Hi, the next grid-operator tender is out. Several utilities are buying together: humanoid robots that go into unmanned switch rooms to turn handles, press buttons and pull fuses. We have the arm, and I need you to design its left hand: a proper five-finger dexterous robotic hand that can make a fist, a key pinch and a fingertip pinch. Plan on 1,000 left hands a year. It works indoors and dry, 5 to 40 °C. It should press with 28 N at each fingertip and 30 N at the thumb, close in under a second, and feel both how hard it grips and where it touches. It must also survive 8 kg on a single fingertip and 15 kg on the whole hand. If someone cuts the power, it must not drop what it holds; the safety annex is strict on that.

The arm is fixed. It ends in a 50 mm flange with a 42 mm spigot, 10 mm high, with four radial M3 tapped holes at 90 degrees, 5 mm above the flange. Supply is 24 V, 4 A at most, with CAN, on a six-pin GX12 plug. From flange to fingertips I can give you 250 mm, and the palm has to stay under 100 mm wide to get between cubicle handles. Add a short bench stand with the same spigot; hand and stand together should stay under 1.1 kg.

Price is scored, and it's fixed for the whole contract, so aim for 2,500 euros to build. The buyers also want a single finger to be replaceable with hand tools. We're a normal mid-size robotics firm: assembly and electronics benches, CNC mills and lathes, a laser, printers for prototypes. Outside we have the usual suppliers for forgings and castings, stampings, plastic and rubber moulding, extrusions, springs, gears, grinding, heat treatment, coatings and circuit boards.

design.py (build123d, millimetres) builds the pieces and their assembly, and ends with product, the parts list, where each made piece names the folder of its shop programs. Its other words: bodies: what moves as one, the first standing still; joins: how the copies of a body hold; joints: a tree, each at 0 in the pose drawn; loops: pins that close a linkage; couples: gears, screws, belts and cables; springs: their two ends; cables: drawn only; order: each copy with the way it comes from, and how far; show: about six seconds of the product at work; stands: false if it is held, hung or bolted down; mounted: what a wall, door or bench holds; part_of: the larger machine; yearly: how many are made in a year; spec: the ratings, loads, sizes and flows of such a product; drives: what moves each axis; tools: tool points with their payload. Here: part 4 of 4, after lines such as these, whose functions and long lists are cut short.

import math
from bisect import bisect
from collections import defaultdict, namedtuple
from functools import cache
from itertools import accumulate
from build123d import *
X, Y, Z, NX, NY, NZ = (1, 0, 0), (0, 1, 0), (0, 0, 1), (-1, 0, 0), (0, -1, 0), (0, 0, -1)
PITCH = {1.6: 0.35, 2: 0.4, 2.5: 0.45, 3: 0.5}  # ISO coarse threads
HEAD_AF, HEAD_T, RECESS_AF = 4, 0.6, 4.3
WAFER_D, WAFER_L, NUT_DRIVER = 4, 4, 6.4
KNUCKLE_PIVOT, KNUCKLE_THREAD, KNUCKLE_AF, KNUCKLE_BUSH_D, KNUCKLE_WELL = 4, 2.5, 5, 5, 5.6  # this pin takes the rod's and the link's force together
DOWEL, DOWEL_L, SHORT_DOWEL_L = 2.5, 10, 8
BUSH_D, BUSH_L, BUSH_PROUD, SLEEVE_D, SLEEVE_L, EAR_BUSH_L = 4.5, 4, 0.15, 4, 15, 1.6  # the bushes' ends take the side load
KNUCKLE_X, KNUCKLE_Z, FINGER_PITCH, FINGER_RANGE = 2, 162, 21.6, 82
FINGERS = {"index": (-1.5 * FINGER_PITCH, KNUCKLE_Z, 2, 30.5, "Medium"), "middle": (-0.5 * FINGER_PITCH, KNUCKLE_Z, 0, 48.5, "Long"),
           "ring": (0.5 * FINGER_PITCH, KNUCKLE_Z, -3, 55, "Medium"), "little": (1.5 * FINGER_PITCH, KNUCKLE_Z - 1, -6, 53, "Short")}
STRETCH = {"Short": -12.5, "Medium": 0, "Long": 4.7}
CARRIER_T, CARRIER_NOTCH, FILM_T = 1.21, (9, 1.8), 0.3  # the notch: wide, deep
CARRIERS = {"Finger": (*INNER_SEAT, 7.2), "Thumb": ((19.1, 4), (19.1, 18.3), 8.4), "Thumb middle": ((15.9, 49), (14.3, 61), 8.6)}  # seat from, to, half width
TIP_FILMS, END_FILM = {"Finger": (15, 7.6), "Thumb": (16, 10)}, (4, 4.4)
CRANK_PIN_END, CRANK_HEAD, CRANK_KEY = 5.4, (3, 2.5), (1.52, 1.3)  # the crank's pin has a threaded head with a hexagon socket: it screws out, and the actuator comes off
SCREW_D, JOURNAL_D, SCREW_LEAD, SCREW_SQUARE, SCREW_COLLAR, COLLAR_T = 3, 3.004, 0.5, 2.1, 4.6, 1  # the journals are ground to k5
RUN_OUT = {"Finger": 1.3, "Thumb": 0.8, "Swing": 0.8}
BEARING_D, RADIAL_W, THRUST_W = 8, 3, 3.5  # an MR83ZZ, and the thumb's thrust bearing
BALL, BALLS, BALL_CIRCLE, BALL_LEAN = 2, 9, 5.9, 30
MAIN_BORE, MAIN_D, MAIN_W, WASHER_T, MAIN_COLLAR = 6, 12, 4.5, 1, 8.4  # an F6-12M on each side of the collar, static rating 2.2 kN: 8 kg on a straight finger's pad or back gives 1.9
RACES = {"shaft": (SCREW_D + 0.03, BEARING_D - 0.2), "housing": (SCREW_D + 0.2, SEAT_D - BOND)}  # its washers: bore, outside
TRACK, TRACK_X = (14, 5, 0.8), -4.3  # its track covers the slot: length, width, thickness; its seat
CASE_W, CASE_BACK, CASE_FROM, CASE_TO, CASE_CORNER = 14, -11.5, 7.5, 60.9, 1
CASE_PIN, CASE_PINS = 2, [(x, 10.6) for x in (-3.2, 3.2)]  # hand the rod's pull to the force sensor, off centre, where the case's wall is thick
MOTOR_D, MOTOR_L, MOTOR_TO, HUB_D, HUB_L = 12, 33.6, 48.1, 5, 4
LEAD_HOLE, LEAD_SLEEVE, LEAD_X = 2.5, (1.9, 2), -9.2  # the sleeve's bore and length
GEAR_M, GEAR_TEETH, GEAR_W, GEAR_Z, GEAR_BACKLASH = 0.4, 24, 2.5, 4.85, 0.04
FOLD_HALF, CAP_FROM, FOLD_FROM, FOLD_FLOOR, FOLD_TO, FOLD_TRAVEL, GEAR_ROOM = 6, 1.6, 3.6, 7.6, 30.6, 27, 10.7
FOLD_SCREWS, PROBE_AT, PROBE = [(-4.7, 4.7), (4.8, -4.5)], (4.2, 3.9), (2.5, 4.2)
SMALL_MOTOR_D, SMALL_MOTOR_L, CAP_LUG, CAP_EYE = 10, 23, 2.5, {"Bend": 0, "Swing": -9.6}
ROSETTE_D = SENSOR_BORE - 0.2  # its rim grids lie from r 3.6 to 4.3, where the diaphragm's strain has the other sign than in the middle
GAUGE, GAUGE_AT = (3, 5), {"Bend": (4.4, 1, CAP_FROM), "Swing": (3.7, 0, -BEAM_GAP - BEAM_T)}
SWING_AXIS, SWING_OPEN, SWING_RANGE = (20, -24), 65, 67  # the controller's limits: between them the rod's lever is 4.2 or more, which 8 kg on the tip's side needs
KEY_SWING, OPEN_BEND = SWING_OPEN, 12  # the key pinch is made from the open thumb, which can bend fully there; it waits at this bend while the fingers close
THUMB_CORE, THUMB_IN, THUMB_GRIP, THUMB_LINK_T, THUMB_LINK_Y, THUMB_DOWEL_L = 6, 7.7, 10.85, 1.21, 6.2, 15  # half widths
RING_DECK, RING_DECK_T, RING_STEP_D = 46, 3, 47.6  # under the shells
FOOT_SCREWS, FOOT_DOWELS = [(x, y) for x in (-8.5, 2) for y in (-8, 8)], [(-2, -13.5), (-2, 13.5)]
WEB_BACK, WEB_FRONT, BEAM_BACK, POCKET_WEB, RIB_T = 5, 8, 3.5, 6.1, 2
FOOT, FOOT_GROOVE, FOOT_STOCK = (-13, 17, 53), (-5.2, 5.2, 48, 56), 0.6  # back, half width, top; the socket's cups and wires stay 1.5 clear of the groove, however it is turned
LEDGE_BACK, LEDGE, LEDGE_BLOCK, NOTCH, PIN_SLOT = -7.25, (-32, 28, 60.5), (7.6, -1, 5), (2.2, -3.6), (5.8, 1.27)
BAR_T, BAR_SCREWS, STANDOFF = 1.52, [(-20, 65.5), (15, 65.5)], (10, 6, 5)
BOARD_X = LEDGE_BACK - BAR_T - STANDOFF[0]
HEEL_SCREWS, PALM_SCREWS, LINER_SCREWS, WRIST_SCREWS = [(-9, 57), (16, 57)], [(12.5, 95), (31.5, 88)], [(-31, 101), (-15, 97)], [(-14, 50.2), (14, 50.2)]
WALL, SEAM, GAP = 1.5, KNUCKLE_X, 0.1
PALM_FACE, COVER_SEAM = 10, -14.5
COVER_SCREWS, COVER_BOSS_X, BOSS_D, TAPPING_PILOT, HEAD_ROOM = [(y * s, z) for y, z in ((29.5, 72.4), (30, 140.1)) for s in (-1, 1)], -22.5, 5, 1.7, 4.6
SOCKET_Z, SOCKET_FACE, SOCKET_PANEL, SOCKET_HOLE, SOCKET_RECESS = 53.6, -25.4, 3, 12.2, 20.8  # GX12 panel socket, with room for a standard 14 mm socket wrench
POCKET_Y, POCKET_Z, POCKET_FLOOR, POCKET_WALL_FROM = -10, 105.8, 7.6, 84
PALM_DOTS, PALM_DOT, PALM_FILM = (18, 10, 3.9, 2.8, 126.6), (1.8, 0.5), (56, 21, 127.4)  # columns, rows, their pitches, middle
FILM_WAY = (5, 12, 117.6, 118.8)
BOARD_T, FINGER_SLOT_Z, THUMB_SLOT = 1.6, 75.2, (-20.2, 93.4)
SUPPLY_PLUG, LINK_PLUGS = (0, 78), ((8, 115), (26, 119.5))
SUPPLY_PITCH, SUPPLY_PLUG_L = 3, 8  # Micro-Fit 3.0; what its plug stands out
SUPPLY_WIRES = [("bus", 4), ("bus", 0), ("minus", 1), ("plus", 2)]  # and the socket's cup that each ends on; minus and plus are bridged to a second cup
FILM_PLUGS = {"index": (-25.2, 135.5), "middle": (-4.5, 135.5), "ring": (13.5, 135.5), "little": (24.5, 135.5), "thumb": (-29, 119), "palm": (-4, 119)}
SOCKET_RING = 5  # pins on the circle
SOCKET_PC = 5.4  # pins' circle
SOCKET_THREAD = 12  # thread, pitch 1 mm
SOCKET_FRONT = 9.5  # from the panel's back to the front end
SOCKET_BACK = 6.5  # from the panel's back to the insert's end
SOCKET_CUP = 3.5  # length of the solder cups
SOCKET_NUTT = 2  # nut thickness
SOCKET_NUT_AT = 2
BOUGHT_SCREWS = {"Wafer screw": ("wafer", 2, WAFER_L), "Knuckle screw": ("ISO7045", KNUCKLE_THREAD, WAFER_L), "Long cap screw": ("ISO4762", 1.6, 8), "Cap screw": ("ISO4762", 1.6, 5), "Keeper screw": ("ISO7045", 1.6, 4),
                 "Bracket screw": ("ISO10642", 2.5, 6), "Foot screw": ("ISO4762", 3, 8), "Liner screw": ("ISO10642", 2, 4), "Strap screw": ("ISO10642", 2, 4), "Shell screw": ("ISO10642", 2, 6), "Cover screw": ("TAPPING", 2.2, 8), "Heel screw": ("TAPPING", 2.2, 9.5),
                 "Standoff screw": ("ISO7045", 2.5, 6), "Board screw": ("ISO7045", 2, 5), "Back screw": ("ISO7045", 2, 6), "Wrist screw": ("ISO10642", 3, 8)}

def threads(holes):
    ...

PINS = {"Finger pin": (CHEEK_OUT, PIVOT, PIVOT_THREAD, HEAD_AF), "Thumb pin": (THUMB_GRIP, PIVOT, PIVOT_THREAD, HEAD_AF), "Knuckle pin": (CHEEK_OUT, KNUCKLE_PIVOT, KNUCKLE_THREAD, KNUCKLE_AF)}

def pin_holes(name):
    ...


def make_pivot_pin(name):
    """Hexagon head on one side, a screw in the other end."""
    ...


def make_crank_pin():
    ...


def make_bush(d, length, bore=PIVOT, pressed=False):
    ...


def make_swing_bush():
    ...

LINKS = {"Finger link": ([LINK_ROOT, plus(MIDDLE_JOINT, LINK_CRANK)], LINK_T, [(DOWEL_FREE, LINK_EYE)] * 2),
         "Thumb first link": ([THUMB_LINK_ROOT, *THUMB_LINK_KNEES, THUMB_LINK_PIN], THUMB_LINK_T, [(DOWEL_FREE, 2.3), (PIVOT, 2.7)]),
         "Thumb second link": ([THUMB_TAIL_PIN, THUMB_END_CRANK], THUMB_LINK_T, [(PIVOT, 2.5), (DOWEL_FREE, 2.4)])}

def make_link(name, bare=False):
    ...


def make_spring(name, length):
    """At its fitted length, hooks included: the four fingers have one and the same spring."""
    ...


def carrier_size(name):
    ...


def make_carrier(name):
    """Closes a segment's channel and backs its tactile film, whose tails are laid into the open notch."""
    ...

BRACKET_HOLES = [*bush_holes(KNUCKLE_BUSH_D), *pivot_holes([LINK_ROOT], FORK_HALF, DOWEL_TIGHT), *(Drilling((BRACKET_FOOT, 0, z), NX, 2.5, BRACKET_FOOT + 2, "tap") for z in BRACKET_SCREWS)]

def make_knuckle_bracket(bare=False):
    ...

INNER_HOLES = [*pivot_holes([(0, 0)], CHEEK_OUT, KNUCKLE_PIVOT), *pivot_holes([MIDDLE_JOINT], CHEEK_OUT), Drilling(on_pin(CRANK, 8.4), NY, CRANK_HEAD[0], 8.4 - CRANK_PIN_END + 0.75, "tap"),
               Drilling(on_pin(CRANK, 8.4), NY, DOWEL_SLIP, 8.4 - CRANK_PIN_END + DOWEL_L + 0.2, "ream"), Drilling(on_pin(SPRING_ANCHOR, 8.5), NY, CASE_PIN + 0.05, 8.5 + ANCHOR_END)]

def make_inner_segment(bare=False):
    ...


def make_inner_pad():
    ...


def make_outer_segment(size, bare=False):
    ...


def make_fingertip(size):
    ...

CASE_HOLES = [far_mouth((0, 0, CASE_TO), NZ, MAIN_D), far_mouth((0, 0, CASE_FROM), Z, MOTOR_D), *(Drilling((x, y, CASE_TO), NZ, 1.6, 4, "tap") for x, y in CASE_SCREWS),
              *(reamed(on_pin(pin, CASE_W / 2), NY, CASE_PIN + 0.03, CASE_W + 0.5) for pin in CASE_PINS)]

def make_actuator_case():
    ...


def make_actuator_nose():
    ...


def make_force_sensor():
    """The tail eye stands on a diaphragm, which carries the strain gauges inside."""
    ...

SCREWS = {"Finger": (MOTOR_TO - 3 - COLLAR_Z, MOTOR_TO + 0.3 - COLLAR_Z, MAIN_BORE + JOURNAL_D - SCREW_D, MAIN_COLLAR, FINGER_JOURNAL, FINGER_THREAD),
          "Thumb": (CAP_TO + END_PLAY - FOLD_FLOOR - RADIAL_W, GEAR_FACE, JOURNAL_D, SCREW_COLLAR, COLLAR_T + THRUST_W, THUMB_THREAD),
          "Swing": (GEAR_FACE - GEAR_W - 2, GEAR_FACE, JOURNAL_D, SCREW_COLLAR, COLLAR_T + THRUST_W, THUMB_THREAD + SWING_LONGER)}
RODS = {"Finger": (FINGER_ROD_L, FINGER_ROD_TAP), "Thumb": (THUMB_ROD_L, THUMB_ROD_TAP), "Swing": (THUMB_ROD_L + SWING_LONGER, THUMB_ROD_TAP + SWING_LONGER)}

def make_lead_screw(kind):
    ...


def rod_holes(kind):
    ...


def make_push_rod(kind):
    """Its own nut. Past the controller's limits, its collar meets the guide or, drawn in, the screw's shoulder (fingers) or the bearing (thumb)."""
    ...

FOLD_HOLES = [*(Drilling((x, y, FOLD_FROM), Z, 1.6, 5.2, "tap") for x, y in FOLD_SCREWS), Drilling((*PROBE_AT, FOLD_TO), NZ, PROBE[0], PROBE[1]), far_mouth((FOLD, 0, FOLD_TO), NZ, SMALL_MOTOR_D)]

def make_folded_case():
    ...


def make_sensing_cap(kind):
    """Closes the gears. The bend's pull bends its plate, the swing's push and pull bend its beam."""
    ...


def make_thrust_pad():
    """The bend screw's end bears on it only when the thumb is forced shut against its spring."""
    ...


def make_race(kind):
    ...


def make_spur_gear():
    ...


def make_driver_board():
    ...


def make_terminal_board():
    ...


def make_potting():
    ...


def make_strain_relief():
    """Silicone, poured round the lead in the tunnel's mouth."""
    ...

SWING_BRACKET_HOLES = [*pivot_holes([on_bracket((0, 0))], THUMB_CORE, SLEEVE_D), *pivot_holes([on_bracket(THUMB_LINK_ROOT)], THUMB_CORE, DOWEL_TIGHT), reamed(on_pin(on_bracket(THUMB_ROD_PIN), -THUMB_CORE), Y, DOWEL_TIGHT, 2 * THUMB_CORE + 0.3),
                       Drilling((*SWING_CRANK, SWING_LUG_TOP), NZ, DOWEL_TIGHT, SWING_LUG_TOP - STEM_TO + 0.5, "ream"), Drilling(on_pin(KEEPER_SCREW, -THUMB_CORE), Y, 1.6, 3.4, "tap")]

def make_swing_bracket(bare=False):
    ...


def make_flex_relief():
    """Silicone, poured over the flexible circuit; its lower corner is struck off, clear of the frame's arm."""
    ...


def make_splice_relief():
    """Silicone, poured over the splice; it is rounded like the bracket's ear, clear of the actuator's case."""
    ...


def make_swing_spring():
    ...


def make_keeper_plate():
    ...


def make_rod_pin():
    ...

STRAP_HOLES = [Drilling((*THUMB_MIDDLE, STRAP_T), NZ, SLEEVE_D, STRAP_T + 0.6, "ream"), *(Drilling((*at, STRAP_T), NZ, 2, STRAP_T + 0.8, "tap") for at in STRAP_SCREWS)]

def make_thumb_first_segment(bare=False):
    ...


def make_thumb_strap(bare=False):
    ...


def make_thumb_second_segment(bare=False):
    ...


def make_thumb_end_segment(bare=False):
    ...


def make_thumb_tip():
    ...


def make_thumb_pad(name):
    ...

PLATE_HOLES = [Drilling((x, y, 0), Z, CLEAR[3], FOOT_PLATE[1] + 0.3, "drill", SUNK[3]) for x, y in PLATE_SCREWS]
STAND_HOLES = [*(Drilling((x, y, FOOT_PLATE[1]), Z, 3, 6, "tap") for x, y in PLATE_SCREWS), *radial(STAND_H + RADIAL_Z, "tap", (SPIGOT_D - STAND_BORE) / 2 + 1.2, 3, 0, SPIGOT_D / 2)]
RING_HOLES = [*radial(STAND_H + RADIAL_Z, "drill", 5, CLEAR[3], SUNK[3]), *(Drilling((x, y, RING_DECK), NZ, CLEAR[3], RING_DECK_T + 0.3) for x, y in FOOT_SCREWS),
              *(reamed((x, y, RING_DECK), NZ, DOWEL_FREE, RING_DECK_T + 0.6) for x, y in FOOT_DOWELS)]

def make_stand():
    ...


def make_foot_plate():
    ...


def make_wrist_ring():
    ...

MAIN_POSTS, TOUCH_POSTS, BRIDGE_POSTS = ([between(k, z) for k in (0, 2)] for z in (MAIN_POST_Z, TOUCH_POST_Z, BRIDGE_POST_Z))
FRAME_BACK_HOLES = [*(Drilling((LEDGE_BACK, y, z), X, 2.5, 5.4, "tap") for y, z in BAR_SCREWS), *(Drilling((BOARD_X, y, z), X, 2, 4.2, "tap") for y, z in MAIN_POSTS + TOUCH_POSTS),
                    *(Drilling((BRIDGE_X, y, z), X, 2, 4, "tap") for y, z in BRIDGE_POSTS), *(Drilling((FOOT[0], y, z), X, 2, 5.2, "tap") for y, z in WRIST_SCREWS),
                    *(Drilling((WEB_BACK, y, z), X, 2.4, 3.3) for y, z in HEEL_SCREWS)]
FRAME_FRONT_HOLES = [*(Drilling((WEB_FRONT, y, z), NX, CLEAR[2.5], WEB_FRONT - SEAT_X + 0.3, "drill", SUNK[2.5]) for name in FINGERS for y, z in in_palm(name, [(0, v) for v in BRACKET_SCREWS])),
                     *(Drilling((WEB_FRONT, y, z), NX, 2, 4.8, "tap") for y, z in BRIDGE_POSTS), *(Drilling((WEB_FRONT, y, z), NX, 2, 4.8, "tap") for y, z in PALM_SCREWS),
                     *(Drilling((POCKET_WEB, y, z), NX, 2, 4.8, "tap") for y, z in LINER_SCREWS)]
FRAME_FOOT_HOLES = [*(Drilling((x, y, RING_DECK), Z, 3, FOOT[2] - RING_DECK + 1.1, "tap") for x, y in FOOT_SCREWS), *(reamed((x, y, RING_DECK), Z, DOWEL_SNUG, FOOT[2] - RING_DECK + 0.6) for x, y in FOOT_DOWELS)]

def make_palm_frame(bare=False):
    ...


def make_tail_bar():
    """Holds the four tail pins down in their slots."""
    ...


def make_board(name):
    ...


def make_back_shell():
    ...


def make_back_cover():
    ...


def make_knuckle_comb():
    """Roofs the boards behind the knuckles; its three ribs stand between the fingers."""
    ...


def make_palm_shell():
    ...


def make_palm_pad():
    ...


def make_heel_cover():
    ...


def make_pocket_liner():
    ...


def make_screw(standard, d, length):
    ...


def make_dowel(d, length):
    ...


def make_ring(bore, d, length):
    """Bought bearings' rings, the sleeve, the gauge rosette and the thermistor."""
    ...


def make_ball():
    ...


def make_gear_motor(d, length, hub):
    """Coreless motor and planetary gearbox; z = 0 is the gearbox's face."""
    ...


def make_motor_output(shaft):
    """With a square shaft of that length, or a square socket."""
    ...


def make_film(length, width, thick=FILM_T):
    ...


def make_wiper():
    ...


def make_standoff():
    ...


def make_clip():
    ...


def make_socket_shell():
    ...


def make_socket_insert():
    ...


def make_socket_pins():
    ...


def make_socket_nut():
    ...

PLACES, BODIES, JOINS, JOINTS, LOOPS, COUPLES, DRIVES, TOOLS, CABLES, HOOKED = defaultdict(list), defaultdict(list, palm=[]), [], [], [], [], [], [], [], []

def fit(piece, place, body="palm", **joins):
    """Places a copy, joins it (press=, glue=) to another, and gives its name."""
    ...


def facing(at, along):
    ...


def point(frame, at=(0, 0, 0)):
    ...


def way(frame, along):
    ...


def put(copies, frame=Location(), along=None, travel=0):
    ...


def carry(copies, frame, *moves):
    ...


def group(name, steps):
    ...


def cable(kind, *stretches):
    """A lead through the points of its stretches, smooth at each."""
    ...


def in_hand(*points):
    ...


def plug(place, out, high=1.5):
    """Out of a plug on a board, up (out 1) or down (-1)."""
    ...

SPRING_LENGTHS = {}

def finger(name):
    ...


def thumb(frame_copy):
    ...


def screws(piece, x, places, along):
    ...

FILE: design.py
def hand():
    here = Location()
    frame, ring = fit("Palm frame", here), fit("Wrist ring", here)
    order = [put(frame), put([fit("Foot pin", Pos(x, y, RING_DECK - RING_DECK_T + 0.5), press=frame) for x, y in FOOT_DOWELS], here, NZ, 10), put(ring, here, NZ, 12),
             put([fit("Foot screw", facing((x, y, RING_DECK - RING_DECK_T), NZ)) for x, y in FOOT_SCREWS], here, NZ, 25), put(fit("Pocket liner", here), here, X, 25), screws("Liner screw", POCKET_FLOOR, LINER_SCREWS, X), *thumb(frame)]
    for name in FINGERS:
        order += finger(name)
    board = Plane((BOARD_X, 0, 0), x_dir=NY, z_dir=NX).location
    shell = fit("Palm shell", here)
    film = fit("Palm film", Plane((PALM_FACE, 0, PALM_FILM[2]), x_dir=Y, z_dir=X).location, glue=shell)
    socket = facing((SOCKET_FACE + SOCKET_PANEL, 0, SOCKET_Z), NX)
    x, z = BOARD_X - BOARD_T - 2.2, SUPPLY_PLUG[1] - SUPPLY_PLUG_L
    for k, (kind, pin) in enumerate(SUPPLY_WIRES):
        y, cup = (k - 1.5) * SUPPLY_PITCH, point(socket * Rot(0, 0, 90 + (pin + 0.5) * 360 / SOCKET_RING), (SOCKET_PC / 2, 0, -SOCKET_BACK - SOCKET_CUP - 0.3))
        cable(kind, in_hand((x, y, SUPPLY_PLUG[1]), (x, y, z), (x + 3.6, y * 0.9, z - 4.4), (cup[0] - 0.4, y * 0.8, z - 9.4), (cup[0] + 0.3, y * 0.72, cup[2] + 2.4), cup))
    (y0, z0), (y1, z1), x = *LINK_PLUGS, BOARD_X - BOARD_T - 2.4
    cable("ribbon", plug(LINK_PLUGS[0], 1), in_hand((x, y0 + 3, z0 + 3.4), (x, y1 - 3, z1 - 3.4)), plug(LINK_PLUGS[1], -1)[::-1])
    socket_parts = [fit(f"Socket {part}", socket) for part in ("shell", "insert", "pins")]
    JOINS.extend([[socket_parts[1], socket_parts[0], "crimp"], [socket_parts[2], socket_parts[1], "press"]])
    y, z = (FILM_WAY[0] + FILM_WAY[1]) / 2, (FILM_WAY[2] + FILM_WAY[3]) / 2
    cable("flex", plug(FILM_PLUGS["palm"], -1, 0.6), in_hand((BOARD_X - 1, -3.4, 117.2), (-13, 0, 117.3), (-7, 0.6, 117.4), (0.6, 0.8, 117.5), (2.8, 4, 117.7), (6.5, y - 0.5, z), (PALM_FACE, y, z)))
    return order + [
        put(fit("Tail bar", Plane.YZ.offset(LEDGE_BACK - BAR_T).location), here, NX, 20), screws("Standoff", LEDGE_BACK - BAR_T, BAR_SCREWS, NX),
        carry(shell, here, (9, 0, 0), (0, 100, 0)), screws("Shell screw", PALM_FACE, PALM_SCREWS + BRIDGE_POSTS, X), put(film, here, X, 6), carry(fit("Palm pad", here, glue=shell), here, (13, 0, 0), (0, 100, 0)),  # on tape: it peels off the shell's screws
        put(fit("Heel cover", here), here, X, 40), screws("Heel screw", WEB_BACK, HEEL_SCREWS, NX),
        put(fit("Main board", board), here, NX, 15), screws("Standoff screw", BOARD_X - BOARD_T, BAR_SCREWS, NX), screws("Board screw", BOARD_X - BOARD_T, MAIN_POSTS, NX),
        group("back", [put(fit("Back shell", here)), put(socket_parts, here, X, 25), put(fit("Socket nut", socket * Pos(0, 0, SOCKET_PANEL - SOCKET_NUT_AT)), here, NX, 12)]), put("@back", here, NX, 45),
        screws("Back screw", FOOT[0] - WALL, WRIST_SCREWS, NX), put(fit("Knuckle comb", here), here, NX, 25), screws("Back screw", COVER_SEAM - WALL, BRIDGE_POSTS, NX),
        put(fit("Tactile board", board), here, NX, 20), screws("Board screw", BOARD_X - BOARD_T, TOUCH_POSTS, NX), put(fit("Back cover", here), here, NX, 30), screws("Cover screw", COVER_BOSS_X - WALL, COVER_SCREWS, NX),
        put(fit("Stand", here), here, NZ, 15), *(put(fit("Wrist screw", facing(h.at, -Vector(h.along))), here, tuple(-Vector(h.along)), 12) for h in RING_HOLES[:4]),
        put(fit("Foot plate", here), here, NZ, 15), *(put(fit("Wrist screw", facing(h.at, NZ)), here, NZ, 12) for h in PLATE_HOLES)]


ORDER = hand()

if __name__ == "__main__":
    assembly = Compound(children=[
        *[at * make_foot_plate() for at in PLACES["Foot plate"]],  # Foot plate
        *[at * make_stand() for at in PLACES["Stand"]],  # Stand
        *[at * make_wrist_ring() for at in PLACES["Wrist ring"]],  # Wrist ring
        *[at * make_palm_frame() for at in PLACES["Palm frame"]],  # Palm frame
        *[at * make_tail_bar() for at in PLACES["Tail bar"]],  # Tail bar
        *[at * make_back_shell() for at in PLACES["Back shell"]],  # Back shell
        *[at * make_back_cover() for at in PLACES["Back cover"]],  # Back cover
        *[at * make_knuckle_comb() for at in PLACES["Knuckle comb"]],  # Knuckle comb
        *[at * make_palm_shell() for at in PLACES["Palm shell"]],  # Palm shell
        *[at * make_palm_pad() for at in PLACES["Palm pad"]],  # Palm pad
        *[at * make_heel_cover() for at in PLACES["Heel cover"]],  # Heel cover
        *[at * make_pocket_liner() for at in PLACES["Pocket liner"]],  # Pocket liner
        *[at * make_board("Main") for at in PLACES["Main board"]],  # Main board
        *[at * make_board("Tactile") for at in PLACES["Tactile board"]],  # Tactile board
        *[at * make_knuckle_bracket() for at in PLACES["Knuckle bracket"]],  # Knuckle bracket
        *[at * make_inner_segment() for at in PLACES["Inner segment"]],  # Inner segment
        *[at * make_inner_pad() for at in PLACES["Inner pad"]],  # Inner pad
        *[at * make_outer_segment("Short") for at in PLACES["Short outer segment"]],  # Short outer segment
        *[at * make_outer_segment("Medium") for at in PLACES["Medium outer segment"]],  # Medium outer segment
        *[at * make_outer_segment("Long") for at in PLACES["Long outer segment"]],  # Long outer segment
        *[at * make_fingertip("Short") for at in PLACES["Short fingertip"]],  # Short fingertip
        *[at * make_fingertip("Medium") for at in PLACES["Medium fingertip"]],  # Medium fingertip
        *[at * make_fingertip("Long") for at in PLACES["Long fingertip"]],  # Long fingertip
        *[at * make_link("Finger link") for at in PLACES["Finger link"]],  # Finger link
        *[at * make_link("Thumb first link") for at in PLACES["Thumb first link"]],  # Thumb first link
        *[at * make_link("Thumb second link") for at in PLACES["Thumb second link"]],  # Thumb second link
        *[at * make_carrier("Finger") for at in PLACES["Finger pad carrier"]],  # Finger pad carrier
        *[at * make_carrier("Thumb") for at in PLACES["Thumb pad carrier"]],  # Thumb pad carrier
        *[at * make_carrier("Thumb middle") for at in PLACES["Thumb middle pad carrier"]],  # Thumb middle pad carrier
        *[at * make_pivot_pin("Finger pin") for at in PLACES["Finger pin"]],  # Finger pin
        *[at * make_pivot_pin("Knuckle pin") for at in PLACES["Knuckle pin"]],  # Knuckle pin
        *[at * make_pivot_pin("Thumb pin") for at in PLACES["Thumb pin"]],  # Thumb pin
        *[at * make_crank_pin() for at in PLACES["Crank pin"]],  # Crank pin
        *[at * make_bush(BUSH_D, BUSH_L) for at in PLACES["Pivot bush"]],  # Pivot bush
        *[at * make_bush(KNUCKLE_BUSH_D, BUSH_L, KNUCKLE_PIVOT, pressed=True) for at in PLACES["Knuckle bush"]],  # Knuckle bush
        *[at * make_bush(SLEEVE_D, SLEEVE_L) for at in PLACES["Pivot sleeve"]],  # Pivot sleeve
        *[at * make_bush(SLEEVE_D, EAR_BUSH_L) for at in PLACES["Ear bush"]],  # Ear bush
        *[at * make_swing_bush() for at in PLACES["Swing bush"]],  # Swing bush
        *[at * make_actuator_case() for at in PLACES["Actuator case"]],  # Actuator case
        *[at * make_actuator_nose() for at in PLACES["Actuator nose"]],  # Actuator nose
        *[at * make_force_sensor() for at in PLACES["Force sensor"]],  # Force sensor
        *[at * make_driver_board() for at in PLACES["Driver board"]],  # Driver board
        *[at * make_lead_screw("Finger") for at in PLACES["Finger lead screw"]],  # Finger lead screw
        *[at * make_lead_screw("Thumb") for at in PLACES["Thumb lead screw"]],  # Thumb lead screw
        *[at * make_lead_screw("Swing") for at in PLACES["Swing lead screw"]],  # Swing lead screw
        *[at * make_push_rod("Finger") for at in PLACES["Finger push rod"]],  # Finger push rod
        *[at * make_push_rod("Thumb") for at in PLACES["Thumb push rod"]],  # Thumb push rod
        *[at * make_push_rod("Swing") for at in PLACES["Swing push rod"]],  # Swing push rod
        *[at * make_folded_case() for at in PLACES["Folded case"]],  # Folded case
        *[at * make_sensing_cap("Bend") for at in PLACES["Bend sensing cap"]],  # Bend sensing cap
        *[at * make_sensing_cap("Swing") for at in PLACES["Swing sensing cap"]],  # Swing sensing cap
        *[at * make_spur_gear() for at in PLACES["Spur gear"]],  # Spur gear
        *[at * make_thrust_pad() for at in PLACES["Thrust pad"]],  # Thrust pad
        *[at * make_race("shaft") for at in PLACES["Thrust bearing shaft washer"]],  # Thrust bearing shaft washer
        *[at * make_race("housing") for at in PLACES["Thrust bearing housing washer"]],  # Thrust bearing housing washer
        *[at * make_terminal_board() for at in PLACES["Terminal board"]],  # Terminal board
        *[at * make_swing_bracket() for at in PLACES["Swing bracket"]],  # Swing bracket
        *[at * make_keeper_plate() for at in PLACES["Keeper plate"]],  # Keeper plate
        *[at * make_rod_pin() for at in PLACES["Rod pin"]],  # Rod pin
        *[at * make_spring("Finger spring", SPRING_LENGTHS["Index spring"]) for at in PLACES["Index spring"]],  # Index spring
        *[at * make_spring("Finger spring", SPRING_LENGTHS["Middle spring"]) for at in PLACES["Middle spring"]],  # Middle spring
        *[at * make_spring("Finger spring", SPRING_LENGTHS["Ring spring"]) for at in PLACES["Ring spring"]],  # Ring spring
        *[at * make_spring("Finger spring", SPRING_LENGTHS["Little spring"]) for at in PLACES["Little spring"]],  # Little spring
        *[at * make_spring("Thumb spring", SPRING_LENGTHS["Thumb spring"]) for at in PLACES["Thumb spring"]],  # Thumb spring
        *[at * make_swing_spring() for at in PLACES["Swing spring"]],  # Swing spring
        *[at * make_thumb_first_segment() for at in PLACES["Thumb first segment"]],  # Thumb first segment
        *[at * make_thumb_strap() for at in PLACES["Thumb strap"]],  # Thumb strap
        *[at * make_thumb_second_segment() for at in PLACES["Thumb second segment"]],  # Thumb second segment
        *[at * make_thumb_end_segment() for at in PLACES["Thumb end segment"]],  # Thumb end segment
        *[at * make_thumb_tip() for at in PLACES["Thumb tip"]],  # Thumb tip
        *[at * make_thumb_pad("Thumb") for at in PLACES["Thumb pad"]],  # Thumb pad
        *[at * make_thumb_pad("Thumb middle") for at in PLACES["Thumb middle pad"]],  # Thumb middle pad
        *[at * make_gear_motor(MOTOR_D, MOTOR_L, HUB_L) for at in PLACES["Finger gear motor"]],  # Finger gear motor
        *[at * make_motor_output(0) for at in PLACES["Finger motor output"]],  # Finger motor output
        *[at * make_gear_motor(SMALL_MOTOR_D, SMALL_MOTOR_L, HUB_L) for at in PLACES["Thumb gear motor"]],  # Thumb gear motor
        *[at * make_motor_output(FOLD_FLOOR - GEAR_Z + 0.05) for at in PLACES["Thumb motor output"]],  # Thumb motor output
        *[at * make_ring(SCREW_D, 4.7, RADIAL_W) for at in PLACES["Ball bearing inner ring"]],  # Ball bearing inner ring
        *[at * make_ring(4.8, BEARING_D, RADIAL_W) for at in PLACES["Ball bearing outer ring"]],  # Ball bearing outer ring
        *[at * make_ball() for at in PLACES["Thrust ball"]],  # Thrust ball
        *[at * make_ring(MAIN_BORE, MAIN_D - 0.2, MAIN_W - WASHER_T) for at in PLACES["Main bearing shaft washer"]],  # Main bearing shaft washer
        *[at * make_ring(MAIN_BORE + 0.2, MAIN_D - 0.02, WASHER_T) for at in PLACES["Main bearing housing washer"]],  # Main bearing housing washer
        *[at * make_film(*TRACK) for at in PLACES["Position track"]],  # Position track
        *[at * make_wiper() for at in PLACES["Position wiper"]],  # Position wiper
        *[at * make_ring(0, PROBE[0] - 0.05, PROBE[1] - 0.2) for at in PLACES["Motor thermistor"]],  # Motor thermistor
        *[at * make_ring(0, ROSETTE_D, FILM_T) for at in PLACES["Gauge rosette"]],  # Gauge rosette
        *[at * make_film(*GAUGE) for at in PLACES["Strain gauge"]],  # Strain gauge
        *[at * make_ring(LEAD_SLEEVE[0], LEAD_HOLE - 0.05, LEAD_SLEEVE[1]) for at in PLACES["Wire sleeve"]],  # Wire sleeve
        *[at * make_potting() for at in PLACES["Terminal potting"]],  # Terminal potting
        *[at * make_strain_relief() for at in PLACES["Lead strain relief"]],  # Lead strain relief
        *[at * make_flex_relief() for at in PLACES["Flex strain relief"]],  # Flex strain relief
        *[at * make_splice_relief() for at in PLACES["Splice strain relief"]],  # Splice strain relief
        *[at * make_film(*(v - cut for v, cut in zip(carrier_size("Finger"), (2.2, 4.6)))) for at in PLACES["Finger pad film"]],  # Finger pad film
        *[at * make_film(*(v - cut for v, cut in zip(carrier_size("Thumb"), (2.2, 4.6)))) for at in PLACES["Thumb pad film"]],  # Thumb pad film
        *[at * make_film(*(v - cut for v, cut in zip(carrier_size("Thumb middle"), (2.2, 4.6)))) for at in PLACES["Thumb middle pad film"]],  # Thumb middle pad film
        *[at * make_film(*TIP_FILMS["Finger"]) for at in PLACES["Finger tip film"]],  # Finger tip film
        *[at * make_film(*TIP_FILMS["Thumb"]) for at in PLACES["Thumb tip film"]],  # Thumb tip film
        *[at * make_film(*END_FILM) for at in PLACES["End film"]],  # End film
        *[at * make_film(PALM_FILM[0] - 0.2, PALM_FILM[1] - 0.2) for at in PLACES["Palm film"]],  # Palm film
        *[at * make_socket_shell() for at in PLACES["Socket shell"]],  # Socket shell
        *[at * make_socket_insert() for at in PLACES["Socket insert"]],  # Socket insert
        *[at * make_socket_pins() for at in PLACES["Socket pins"]],  # Socket pins
        *[at * make_socket_nut() for at in PLACES["Socket nut"]],  # Socket nut
        *[at * make_standoff() for at in PLACES["Standoff"]],  # Standoff

        *[at * make_clip() for at in PLACES["Stem clip"]],  # Stem clip
        *[at * make_dowel(DOWEL, DOWEL_L) for at in PLACES["Link pin"]],  # Link pin
        *[at * make_dowel(DOWEL, THUMB_DOWEL_L) for at in PLACES["Thumb link pin"]],  # Thumb link pin
        *[at * make_dowel(DOWEL, SHORT_DOWEL_L) for at in PLACES["Foot pin"]],  # Foot pin
        *[at * make_dowel(CASE_PIN, CASE_W) for at in PLACES["Sensor pin"]],  # Sensor pin
        *[at * make_screw(*BOUGHT_SCREWS["Wafer screw"]) for at in PLACES["Wafer screw"]],  # Wafer screw
        *[at * make_screw(*BOUGHT_SCREWS["Knuckle screw"]) for at in PLACES["Knuckle screw"]],  # Knuckle screw
        *[at * make_screw(*BOUGHT_SCREWS["Long cap screw"]) for at in PLACES["Long cap screw"]],  # Long cap screw
        *[at * make_screw(*BOUGHT_SCREWS["Cap screw"]) for at in PLACES["Cap screw"]],  # Cap screw
        *[at * make_screw(*BOUGHT_SCREWS["Keeper screw"]) for at in PLACES["Keeper screw"]],  # Keeper screw
        *[at * make_screw(*BOUGHT_SCREWS["Bracket screw"]) for at in PLACES["Bracket screw"]],  # Bracket screw
        *[at * make_screw(*BOUGHT_SCREWS["Foot screw"]) for at in PLACES["Foot screw"]],  # Foot screw
        *[at * make_screw(*BOUGHT_SCREWS["Liner screw"]) for at in PLACES["Liner screw"]],  # Liner screw
        *[at * make_screw(*BOUGHT_SCREWS["Strap screw"]) for at in PLACES["Strap screw"]],  # Strap screw
        *[at * make_screw(*BOUGHT_SCREWS["Shell screw"]) for at in PLACES["Shell screw"]],  # Shell screw
        *[at * make_screw(*BOUGHT_SCREWS["Cover screw"]) for at in PLACES["Cover screw"]],  # Cover screw
        *[at * make_screw(*BOUGHT_SCREWS["Heel screw"]) for at in PLACES["Heel screw"]],  # Heel screw
        *[at * make_screw(*BOUGHT_SCREWS["Standoff screw"]) for at in PLACES["Standoff screw"]],  # Standoff screw
        *[at * make_screw(*BOUGHT_SCREWS["Board screw"]) for at in PLACES["Board screw"]],  # Board screw
        *[at * make_screw(*BOUGHT_SCREWS["Back screw"]) for at in PLACES["Back screw"]],  # Back screw
        *[at * make_screw(*BOUGHT_SCREWS["Wrist screw"]) for at in PLACES["Wrist screw"]],  # Wrist screw
    ])


def made(name, material, finish, holes=(), **more):
    return {name: {"folder": name.lower().replace(" ", "_"), "material": material, "finish": finish, **({"threads": threads(holes)} if threads(holes) else {}), **more}}


def bought(names, title, material, finish, *grams):
    return {name: {"bought": title, "material": material, "finish": finish, "grams": g} for name, g in zip(names, grams)}


def thread(male, d, z0, z1, pitch=None):
    return {"male": male, "d": d, "pitch": pitch or PITCH[d], "from": [0, 0, z0], "to": [0, 0, z1]}


def screw_entry(name, standard, d, length):
    if standard == "wafer":
        return {"bought": f"wafer head screw M{d} x {length}, cross recess, head {WAFER_D} x {HEAD_T}", "material": "stainless steel", "finish": "stainless steel", "grams": 0.15, "threads": [thread(True, d, 0, -length)]}
    # Socket screws are class 12.9, countersunk ones 10.9. All that go into metal are set with thread locker.
    return {"bought": f"{standard} {'' if standard == 'TAPPING' else 'M'}{d}x{length}", "finish": "blackened steel" if standard in ("ISO4762", "ISO10642") else "stainless steel"}


ALLOY, HARD, SHEET, STRIP, BRONZE, PLASTIC = "aluminium 6061-T6", "stainless steel 420", "stainless steel 304", "stainless spring steel 301", "phosphor bronze", "PC-ABS"
CAST = "aluminium A356"  # aged to T6 at the foundry
STRONG_CAST = "aluminium A357"  # likewise; yields about a quarter higher, for the web between the crank's cheeks
STEEL = "alloy steel 42CrMo4"  # bar and castings come quenched and tempered to 30 HRC, and are machined so
RUBBER = "rubber NBR"
WHITE, BLACK, SKIN, BRIGHT, SILVER = "#f4f4f4 paint", "#141414 plastic", "#1b1b1b rubber", "stainless steel", "aluminium"
PIECES = {
    **made("Stand", ALLOY, SILVER, STAND_HOLES), **made("Foot plate", "aluminium 5052-H32", SILVER), **made("Wrist ring", ALLOY, SILVER), **made("Palm frame", CAST, "black paint", FRAME_BACK_HOLES + FRAME_FRONT_HOLES + FRAME_FOOT_HOLES), **made("Tail bar", SHEET, BRIGHT),
    **made("Back shell", PLASTIC, BLACK), **made("Back cover", PLASTIC, "#f4f4f4 plastic"), **made("Knuckle comb", PLASTIC, "#3c3d40 plastic"), **made("Palm shell", PLASTIC, BLACK), **made("Heel cover", PLASTIC, BLACK),
    **made("Pocket liner", PLASTIC, BLACK), **made("Palm pad", RUBBER, SKIN), **made("Main board", "FR4", "green"), **made("Tactile board", "FR4", "green"), **made("Driver board", "FR4", "green"),
    **made("Knuckle bracket", STEEL, "blackened steel", BRACKET_HOLES), **made("Inner segment", STRONG_CAST, WHITE, INNER_HOLES), **made("Inner pad", RUBBER, SKIN),
    **{k: v for size in STRETCH for k, v in {**made(f"{size} outer segment", CAST, WHITE), **made(f"{size} fingertip", RUBBER, SKIN)}.items()},
    **{k: v for name in LINKS for k, v in made(name, STRIP, BRIGHT).items()},
    **{k: v for name in CARRIERS for k, v in made(f"{name} pad carrier", "aluminium 5052-H32", SILVER).items()},
    **{k: v for name in PINS for k, v in made(name, HARD, BRIGHT, pin_holes(name)).items()}, **made("Rod pin", HARD, BRIGHT), **made("Knuckle bush", BRONZE, "bronze"),
    **{k: v for name in SPRING_LENGTHS for k, v in made(name, "spring steel", "steel").items()}, **made("Swing spring", "spring steel", "steel", flexible=True),
    **made("Pivot bush", BRONZE, "bronze"), **made("Pivot sleeve", BRONZE, "bronze"), **made("Ear bush", BRONZE, "bronze"), **made("Swing bush", BRONZE, "bronze"), **made("Thrust pad", BRONZE, "bronze"),
    **made("Crank pin", HARD, BRIGHT, threads=[thread(True, CRANK_HEAD[0], 0, CRANK_HEAD[1])]),
    **made("Actuator case", "aluminium 6063-T6", SILVER, CASE_HOLES), **made("Actuator nose", ALLOY, SILVER), **made("Force sensor", STEEL, "nickel"),
    **{k: v for kind, (*_, journal, length) in SCREWS.items() for k, v in made(f"{kind} lead screw", STEEL, "steel", threads=[thread(True, SCREW_D, journal + length, journal + RUN_OUT[kind])]).items()},
    **{k: v for kind in RODS for k, v in made(f"{kind} push rod", BRONZE, "bronze", rod_holes(kind)).items()},
    **made("Folded case", ALLOY, SILVER, FOLD_HOLES), **made("Bend sensing cap", "aluminium 7075-T6", SILVER), **made("Swing sensing cap", "aluminium 7075-T6", SILVER), **made("Spur gear", STEEL, "steel"),
    **made("Swing bracket", STEEL, "nickel", SWING_BRACKET_HOLES), **made("Keeper plate", SHEET, BRIGHT), **made("Thumb first segment", CAST, WHITE), **made("Thumb second segment", CAST, WHITE),
    **made("Thumb end segment", CAST, WHITE), **made("Thumb tip", RUBBER, SKIN), **made("Thumb pad", RUBBER, SKIN), **made("Thumb middle pad", RUBBER, SKIN),
    **made("Thumb strap", STRIP, BRIGHT, STRAP_HOLES), **made("Terminal board", "FR4", "green"), **{k: v for kind in RACES for k, v in made(f"Thrust bearing {kind} washer", "bearing steel 100Cr6", "steel").items()},
    # Gear motors, potentiometers, films and flexible circuits are ordered to these sizes; they are no stock items
    **bought(["Finger gear motor", "Finger motor output"], "coreless gear motor 12 x 34, 24 V, 6 ohm, planetary gearbox 30:1, square socket, 1560 rpm, 0.235 N m at 2 A", "steel", "nickel", 18, 0.5),
    **bought(["Thumb gear motor", "Thumb motor output"], "coreless gear motor 10 x 23, 24 V, 18 ohm, planetary gearbox 36:1, square shaft, 1320 rpm, 0.15 N m at 1.1 A", "steel", "nickel", 8.5, 0.7),
    **bought(["Ball bearing inner ring", "Ball bearing outer ring"], "ball bearing MR83ZZ, 3 x 8 x 3", "bearing steel", "steel", 0.2, 0.45),
    "Thrust ball": {"bought": f"BALL {BALL}"},
    **bought(["Main bearing shaft washer", "Main bearing housing washer"], "thrust ball bearing F6-12M, 6 x 12 x 4.5", "bearing steel", "steel", 1.5, 0.7),
    **bought(["Position track", "Position wiper"], "slide potentiometer element 14 x 5, conductive plastic, 10 kohm, 11 travel, with brush wiper and lead", "FR4", BLACK, 0.1, 0.01),
    **bought(["Motor thermistor"], "NTC thermistor probe 2.5 x 4, 10 kohm, with lead", "epoxy", BLACK, 0.05),
    **bought(["Gauge rosette"], f"foil strain gauge, diaphragm rosette {ROSETTE_D:.1f} across, full bridge, 1000 ohm", "polyimide", "#b9742a plastic", 0.02),
    **bought(["Strain gauge"], "foil strain gauge 3 x 5, full bridge, 1000 ohm", "polyimide", "#b9742a plastic", 0.01),
    **bought(["Wire sleeve"], "silicone sleeve 2.5 x 1.9, cut to 2", "silicone", SKIN, 0.01),
    **bought(["Lead strain relief"], "RTV silicone potting compound", "silicone", SKIN, 0.07), **bought(["Terminal potting"], "RTV silicone potting compound, neutral cure", "silicone", SKIN, 0.06),
    **bought(["Flex strain relief"], "RTV silicone adhesive, non-slump, bead", "silicone", SKIN, 0.04), **bought(["Splice strain relief"], "RTV silicone adhesive, non-slump, patch", "silicone", SKIN, 0.05),
    **{f"{name} film": {"bought": f"resistive tactile sensor film, {points} points, 0 to 30 N, 3.3 V, with I2C scanner on its flat tail", "material": "PET", "finish": "#b9742a plastic", "grams": grams} for name, points, grams in (
        ("Finger pad", "10 x 8", 0.1), ("Finger tip", "12 x 8", 0.06), ("End", "3 x 3", 0.01), ("Thumb pad", "12 x 8, wide", 0.07), ("Thumb middle pad", "3 x 3, wide", 0.06), ("Thumb tip", "12 x 8, long", 0.08), ("Palm", "8 x 14", 0.5))},
    **bought(["Socket shell", "Socket insert", "Socket pins", "Socket nut"], "GX aviation connector, 12 mm panel socket, 6 pins, 125 V, 3 A", "brass, nickel plated", "nickel", 5.2, 0.6, 0.49, 1),
    "Standoff": {"bought": "male-female hexagon standoff M2.5 x 10 + 6, 5 across flats, brass", "material": "brass", "finish": "brass", "grams": 1.8, "threads": [thread(True, 2.5, 0, -STANDOFF[1]), thread(False, 2.5, STANDOFF[0], STANDOFF[0] - 6)]},
    **bought(["Link pin"], f"hardened dowel pin 2.5 m6 x {DOWEL_L}, steel, ISO 8734", "hardened steel", "steel", 0.38), **bought(["Thumb link pin"], f"hardened dowel pin 2.5 m6 x {THUMB_DOWEL_L}, steel", "hardened steel", "steel", 0.57),
    "Stem clip": {"bought": "DIN6799 5"}, "Foot pin": {"bought": "ISO2338 2.5x8"}, "Sensor pin": {"bought": "ISO2338 2x14"},
    **{name: screw_entry(name, *size) for name, size in BOUGHT_SCREWS.items()}}
PIECES["Socket shell"]["threads"], PIECES["Socket nut"]["threads"] = [thread(True, SOCKET_THREAD, 0, SOCKET_FRONT, 1)], [thread(False, SOCKET_THREAD, SOCKET_NUT_AT, SOCKET_NUT_AT + SOCKET_NUTT, 1)]
PIECES["Socket insert"].update(material="phenolic", finish=BLACK)
OPEN, FIST = ({name: limit - row[3] for name, row in FINGERS.items()} for limit in (0, FINGER_RANGE))

product = {
    "name": "Five-finger dexterous robot hand, left",
    "yearly": 1000,
    "pieces": PIECES, "bodies": BODIES, "joins": JOINS, "joints": JOINTS, "loops": LOOPS, "couples": COUPLES, "drives": DRIVES, "tools": TOOLS, "springs": HOOKED, "order": ORDER,
    # Rails: 24 V, 4 A at most, from the socket (two pins a pole, and CAN) through four wires, a Micro-Fit plug and the main board's 4 A slow fuse; 3.3 V, 0.4 A, from the main board's converter.
    # Finger motors, 4 A at stall and limited to 2 A both ways, which backs the screw off under 8 kg on the fingertip: a bridge on each driver board, which makes its own 3.3 V and reads the motor's current, the case's temperature, the sensor's gauges and the rod's potentiometer;
    # a six-core ribbon (24 V and ground doubled, command, reply) to the main board.
    # Thumb motors, 1.3 A at stall and limited to 1.1 A: two bridges on the main board, which reads their currents; a ten-core ribbon each, that also carries the potentiometer, the thermistor and the cap's gauges.
    # The swing's is potted on the actuator's terminal board; the bend's is spliced on the bracket to a ten-track flexible circuit, which is potted on its terminal board.
    # Films: chained on one flexible circuit a digit, and one for the palm, to the tactile board; a ribbon joins that to the main board.
    # From these currents the controller keeps the sum under 4 A, cuts a stalled motor after 0.3 s and rests a hot one: the digits close together, squeeze in turn, and hold without current. The host's stop button cuts the 24 V.
    "cables": CABLES,
    "show": [{"move": {**OPEN, "thumb swing": SWING_OPEN}, "seconds": 1.1}, {"move": {**FIST, "thumb swing": KEY_SWING, "thumb bend": OPEN_BEND}, "seconds": 1},
             {"move": {"thumb bend": 25}, "seconds": 0.5}, {"move": {**OPEN, "thumb bend": 0}, "seconds": 1},
             {"move": {"thumb swing": 6, "thumb bend": 22, "index": 19, "middle": -8, "ring": -10, "little": -12}, "seconds": 1.3},
             {"move": {"thumb swing": 0, "thumb bend": 0, **dict.fromkeys(FINGERS, 0)}, "seconds": 1.1}],
    "stands": False, "mounted": ["Foot plate-1"], "part_of": "humanoid robot",
    "spec": {"grams": 1035, "volts": 24, "watts": 96,
             "loads": [{"on": TOOLS[2]["on"], "newtons": 78, "at": TOOLS[2]["at"], "way": way(PLACES["Long fingertip"][0], NX)},  # 8 kg on one fingertip
                       {"on": "Palm frame-1", "newtons": 147, "at": [PALM_FACE, 0, PALM_FILM[2]], "way": list(NX)}]},  # 15 kg on the hand
}
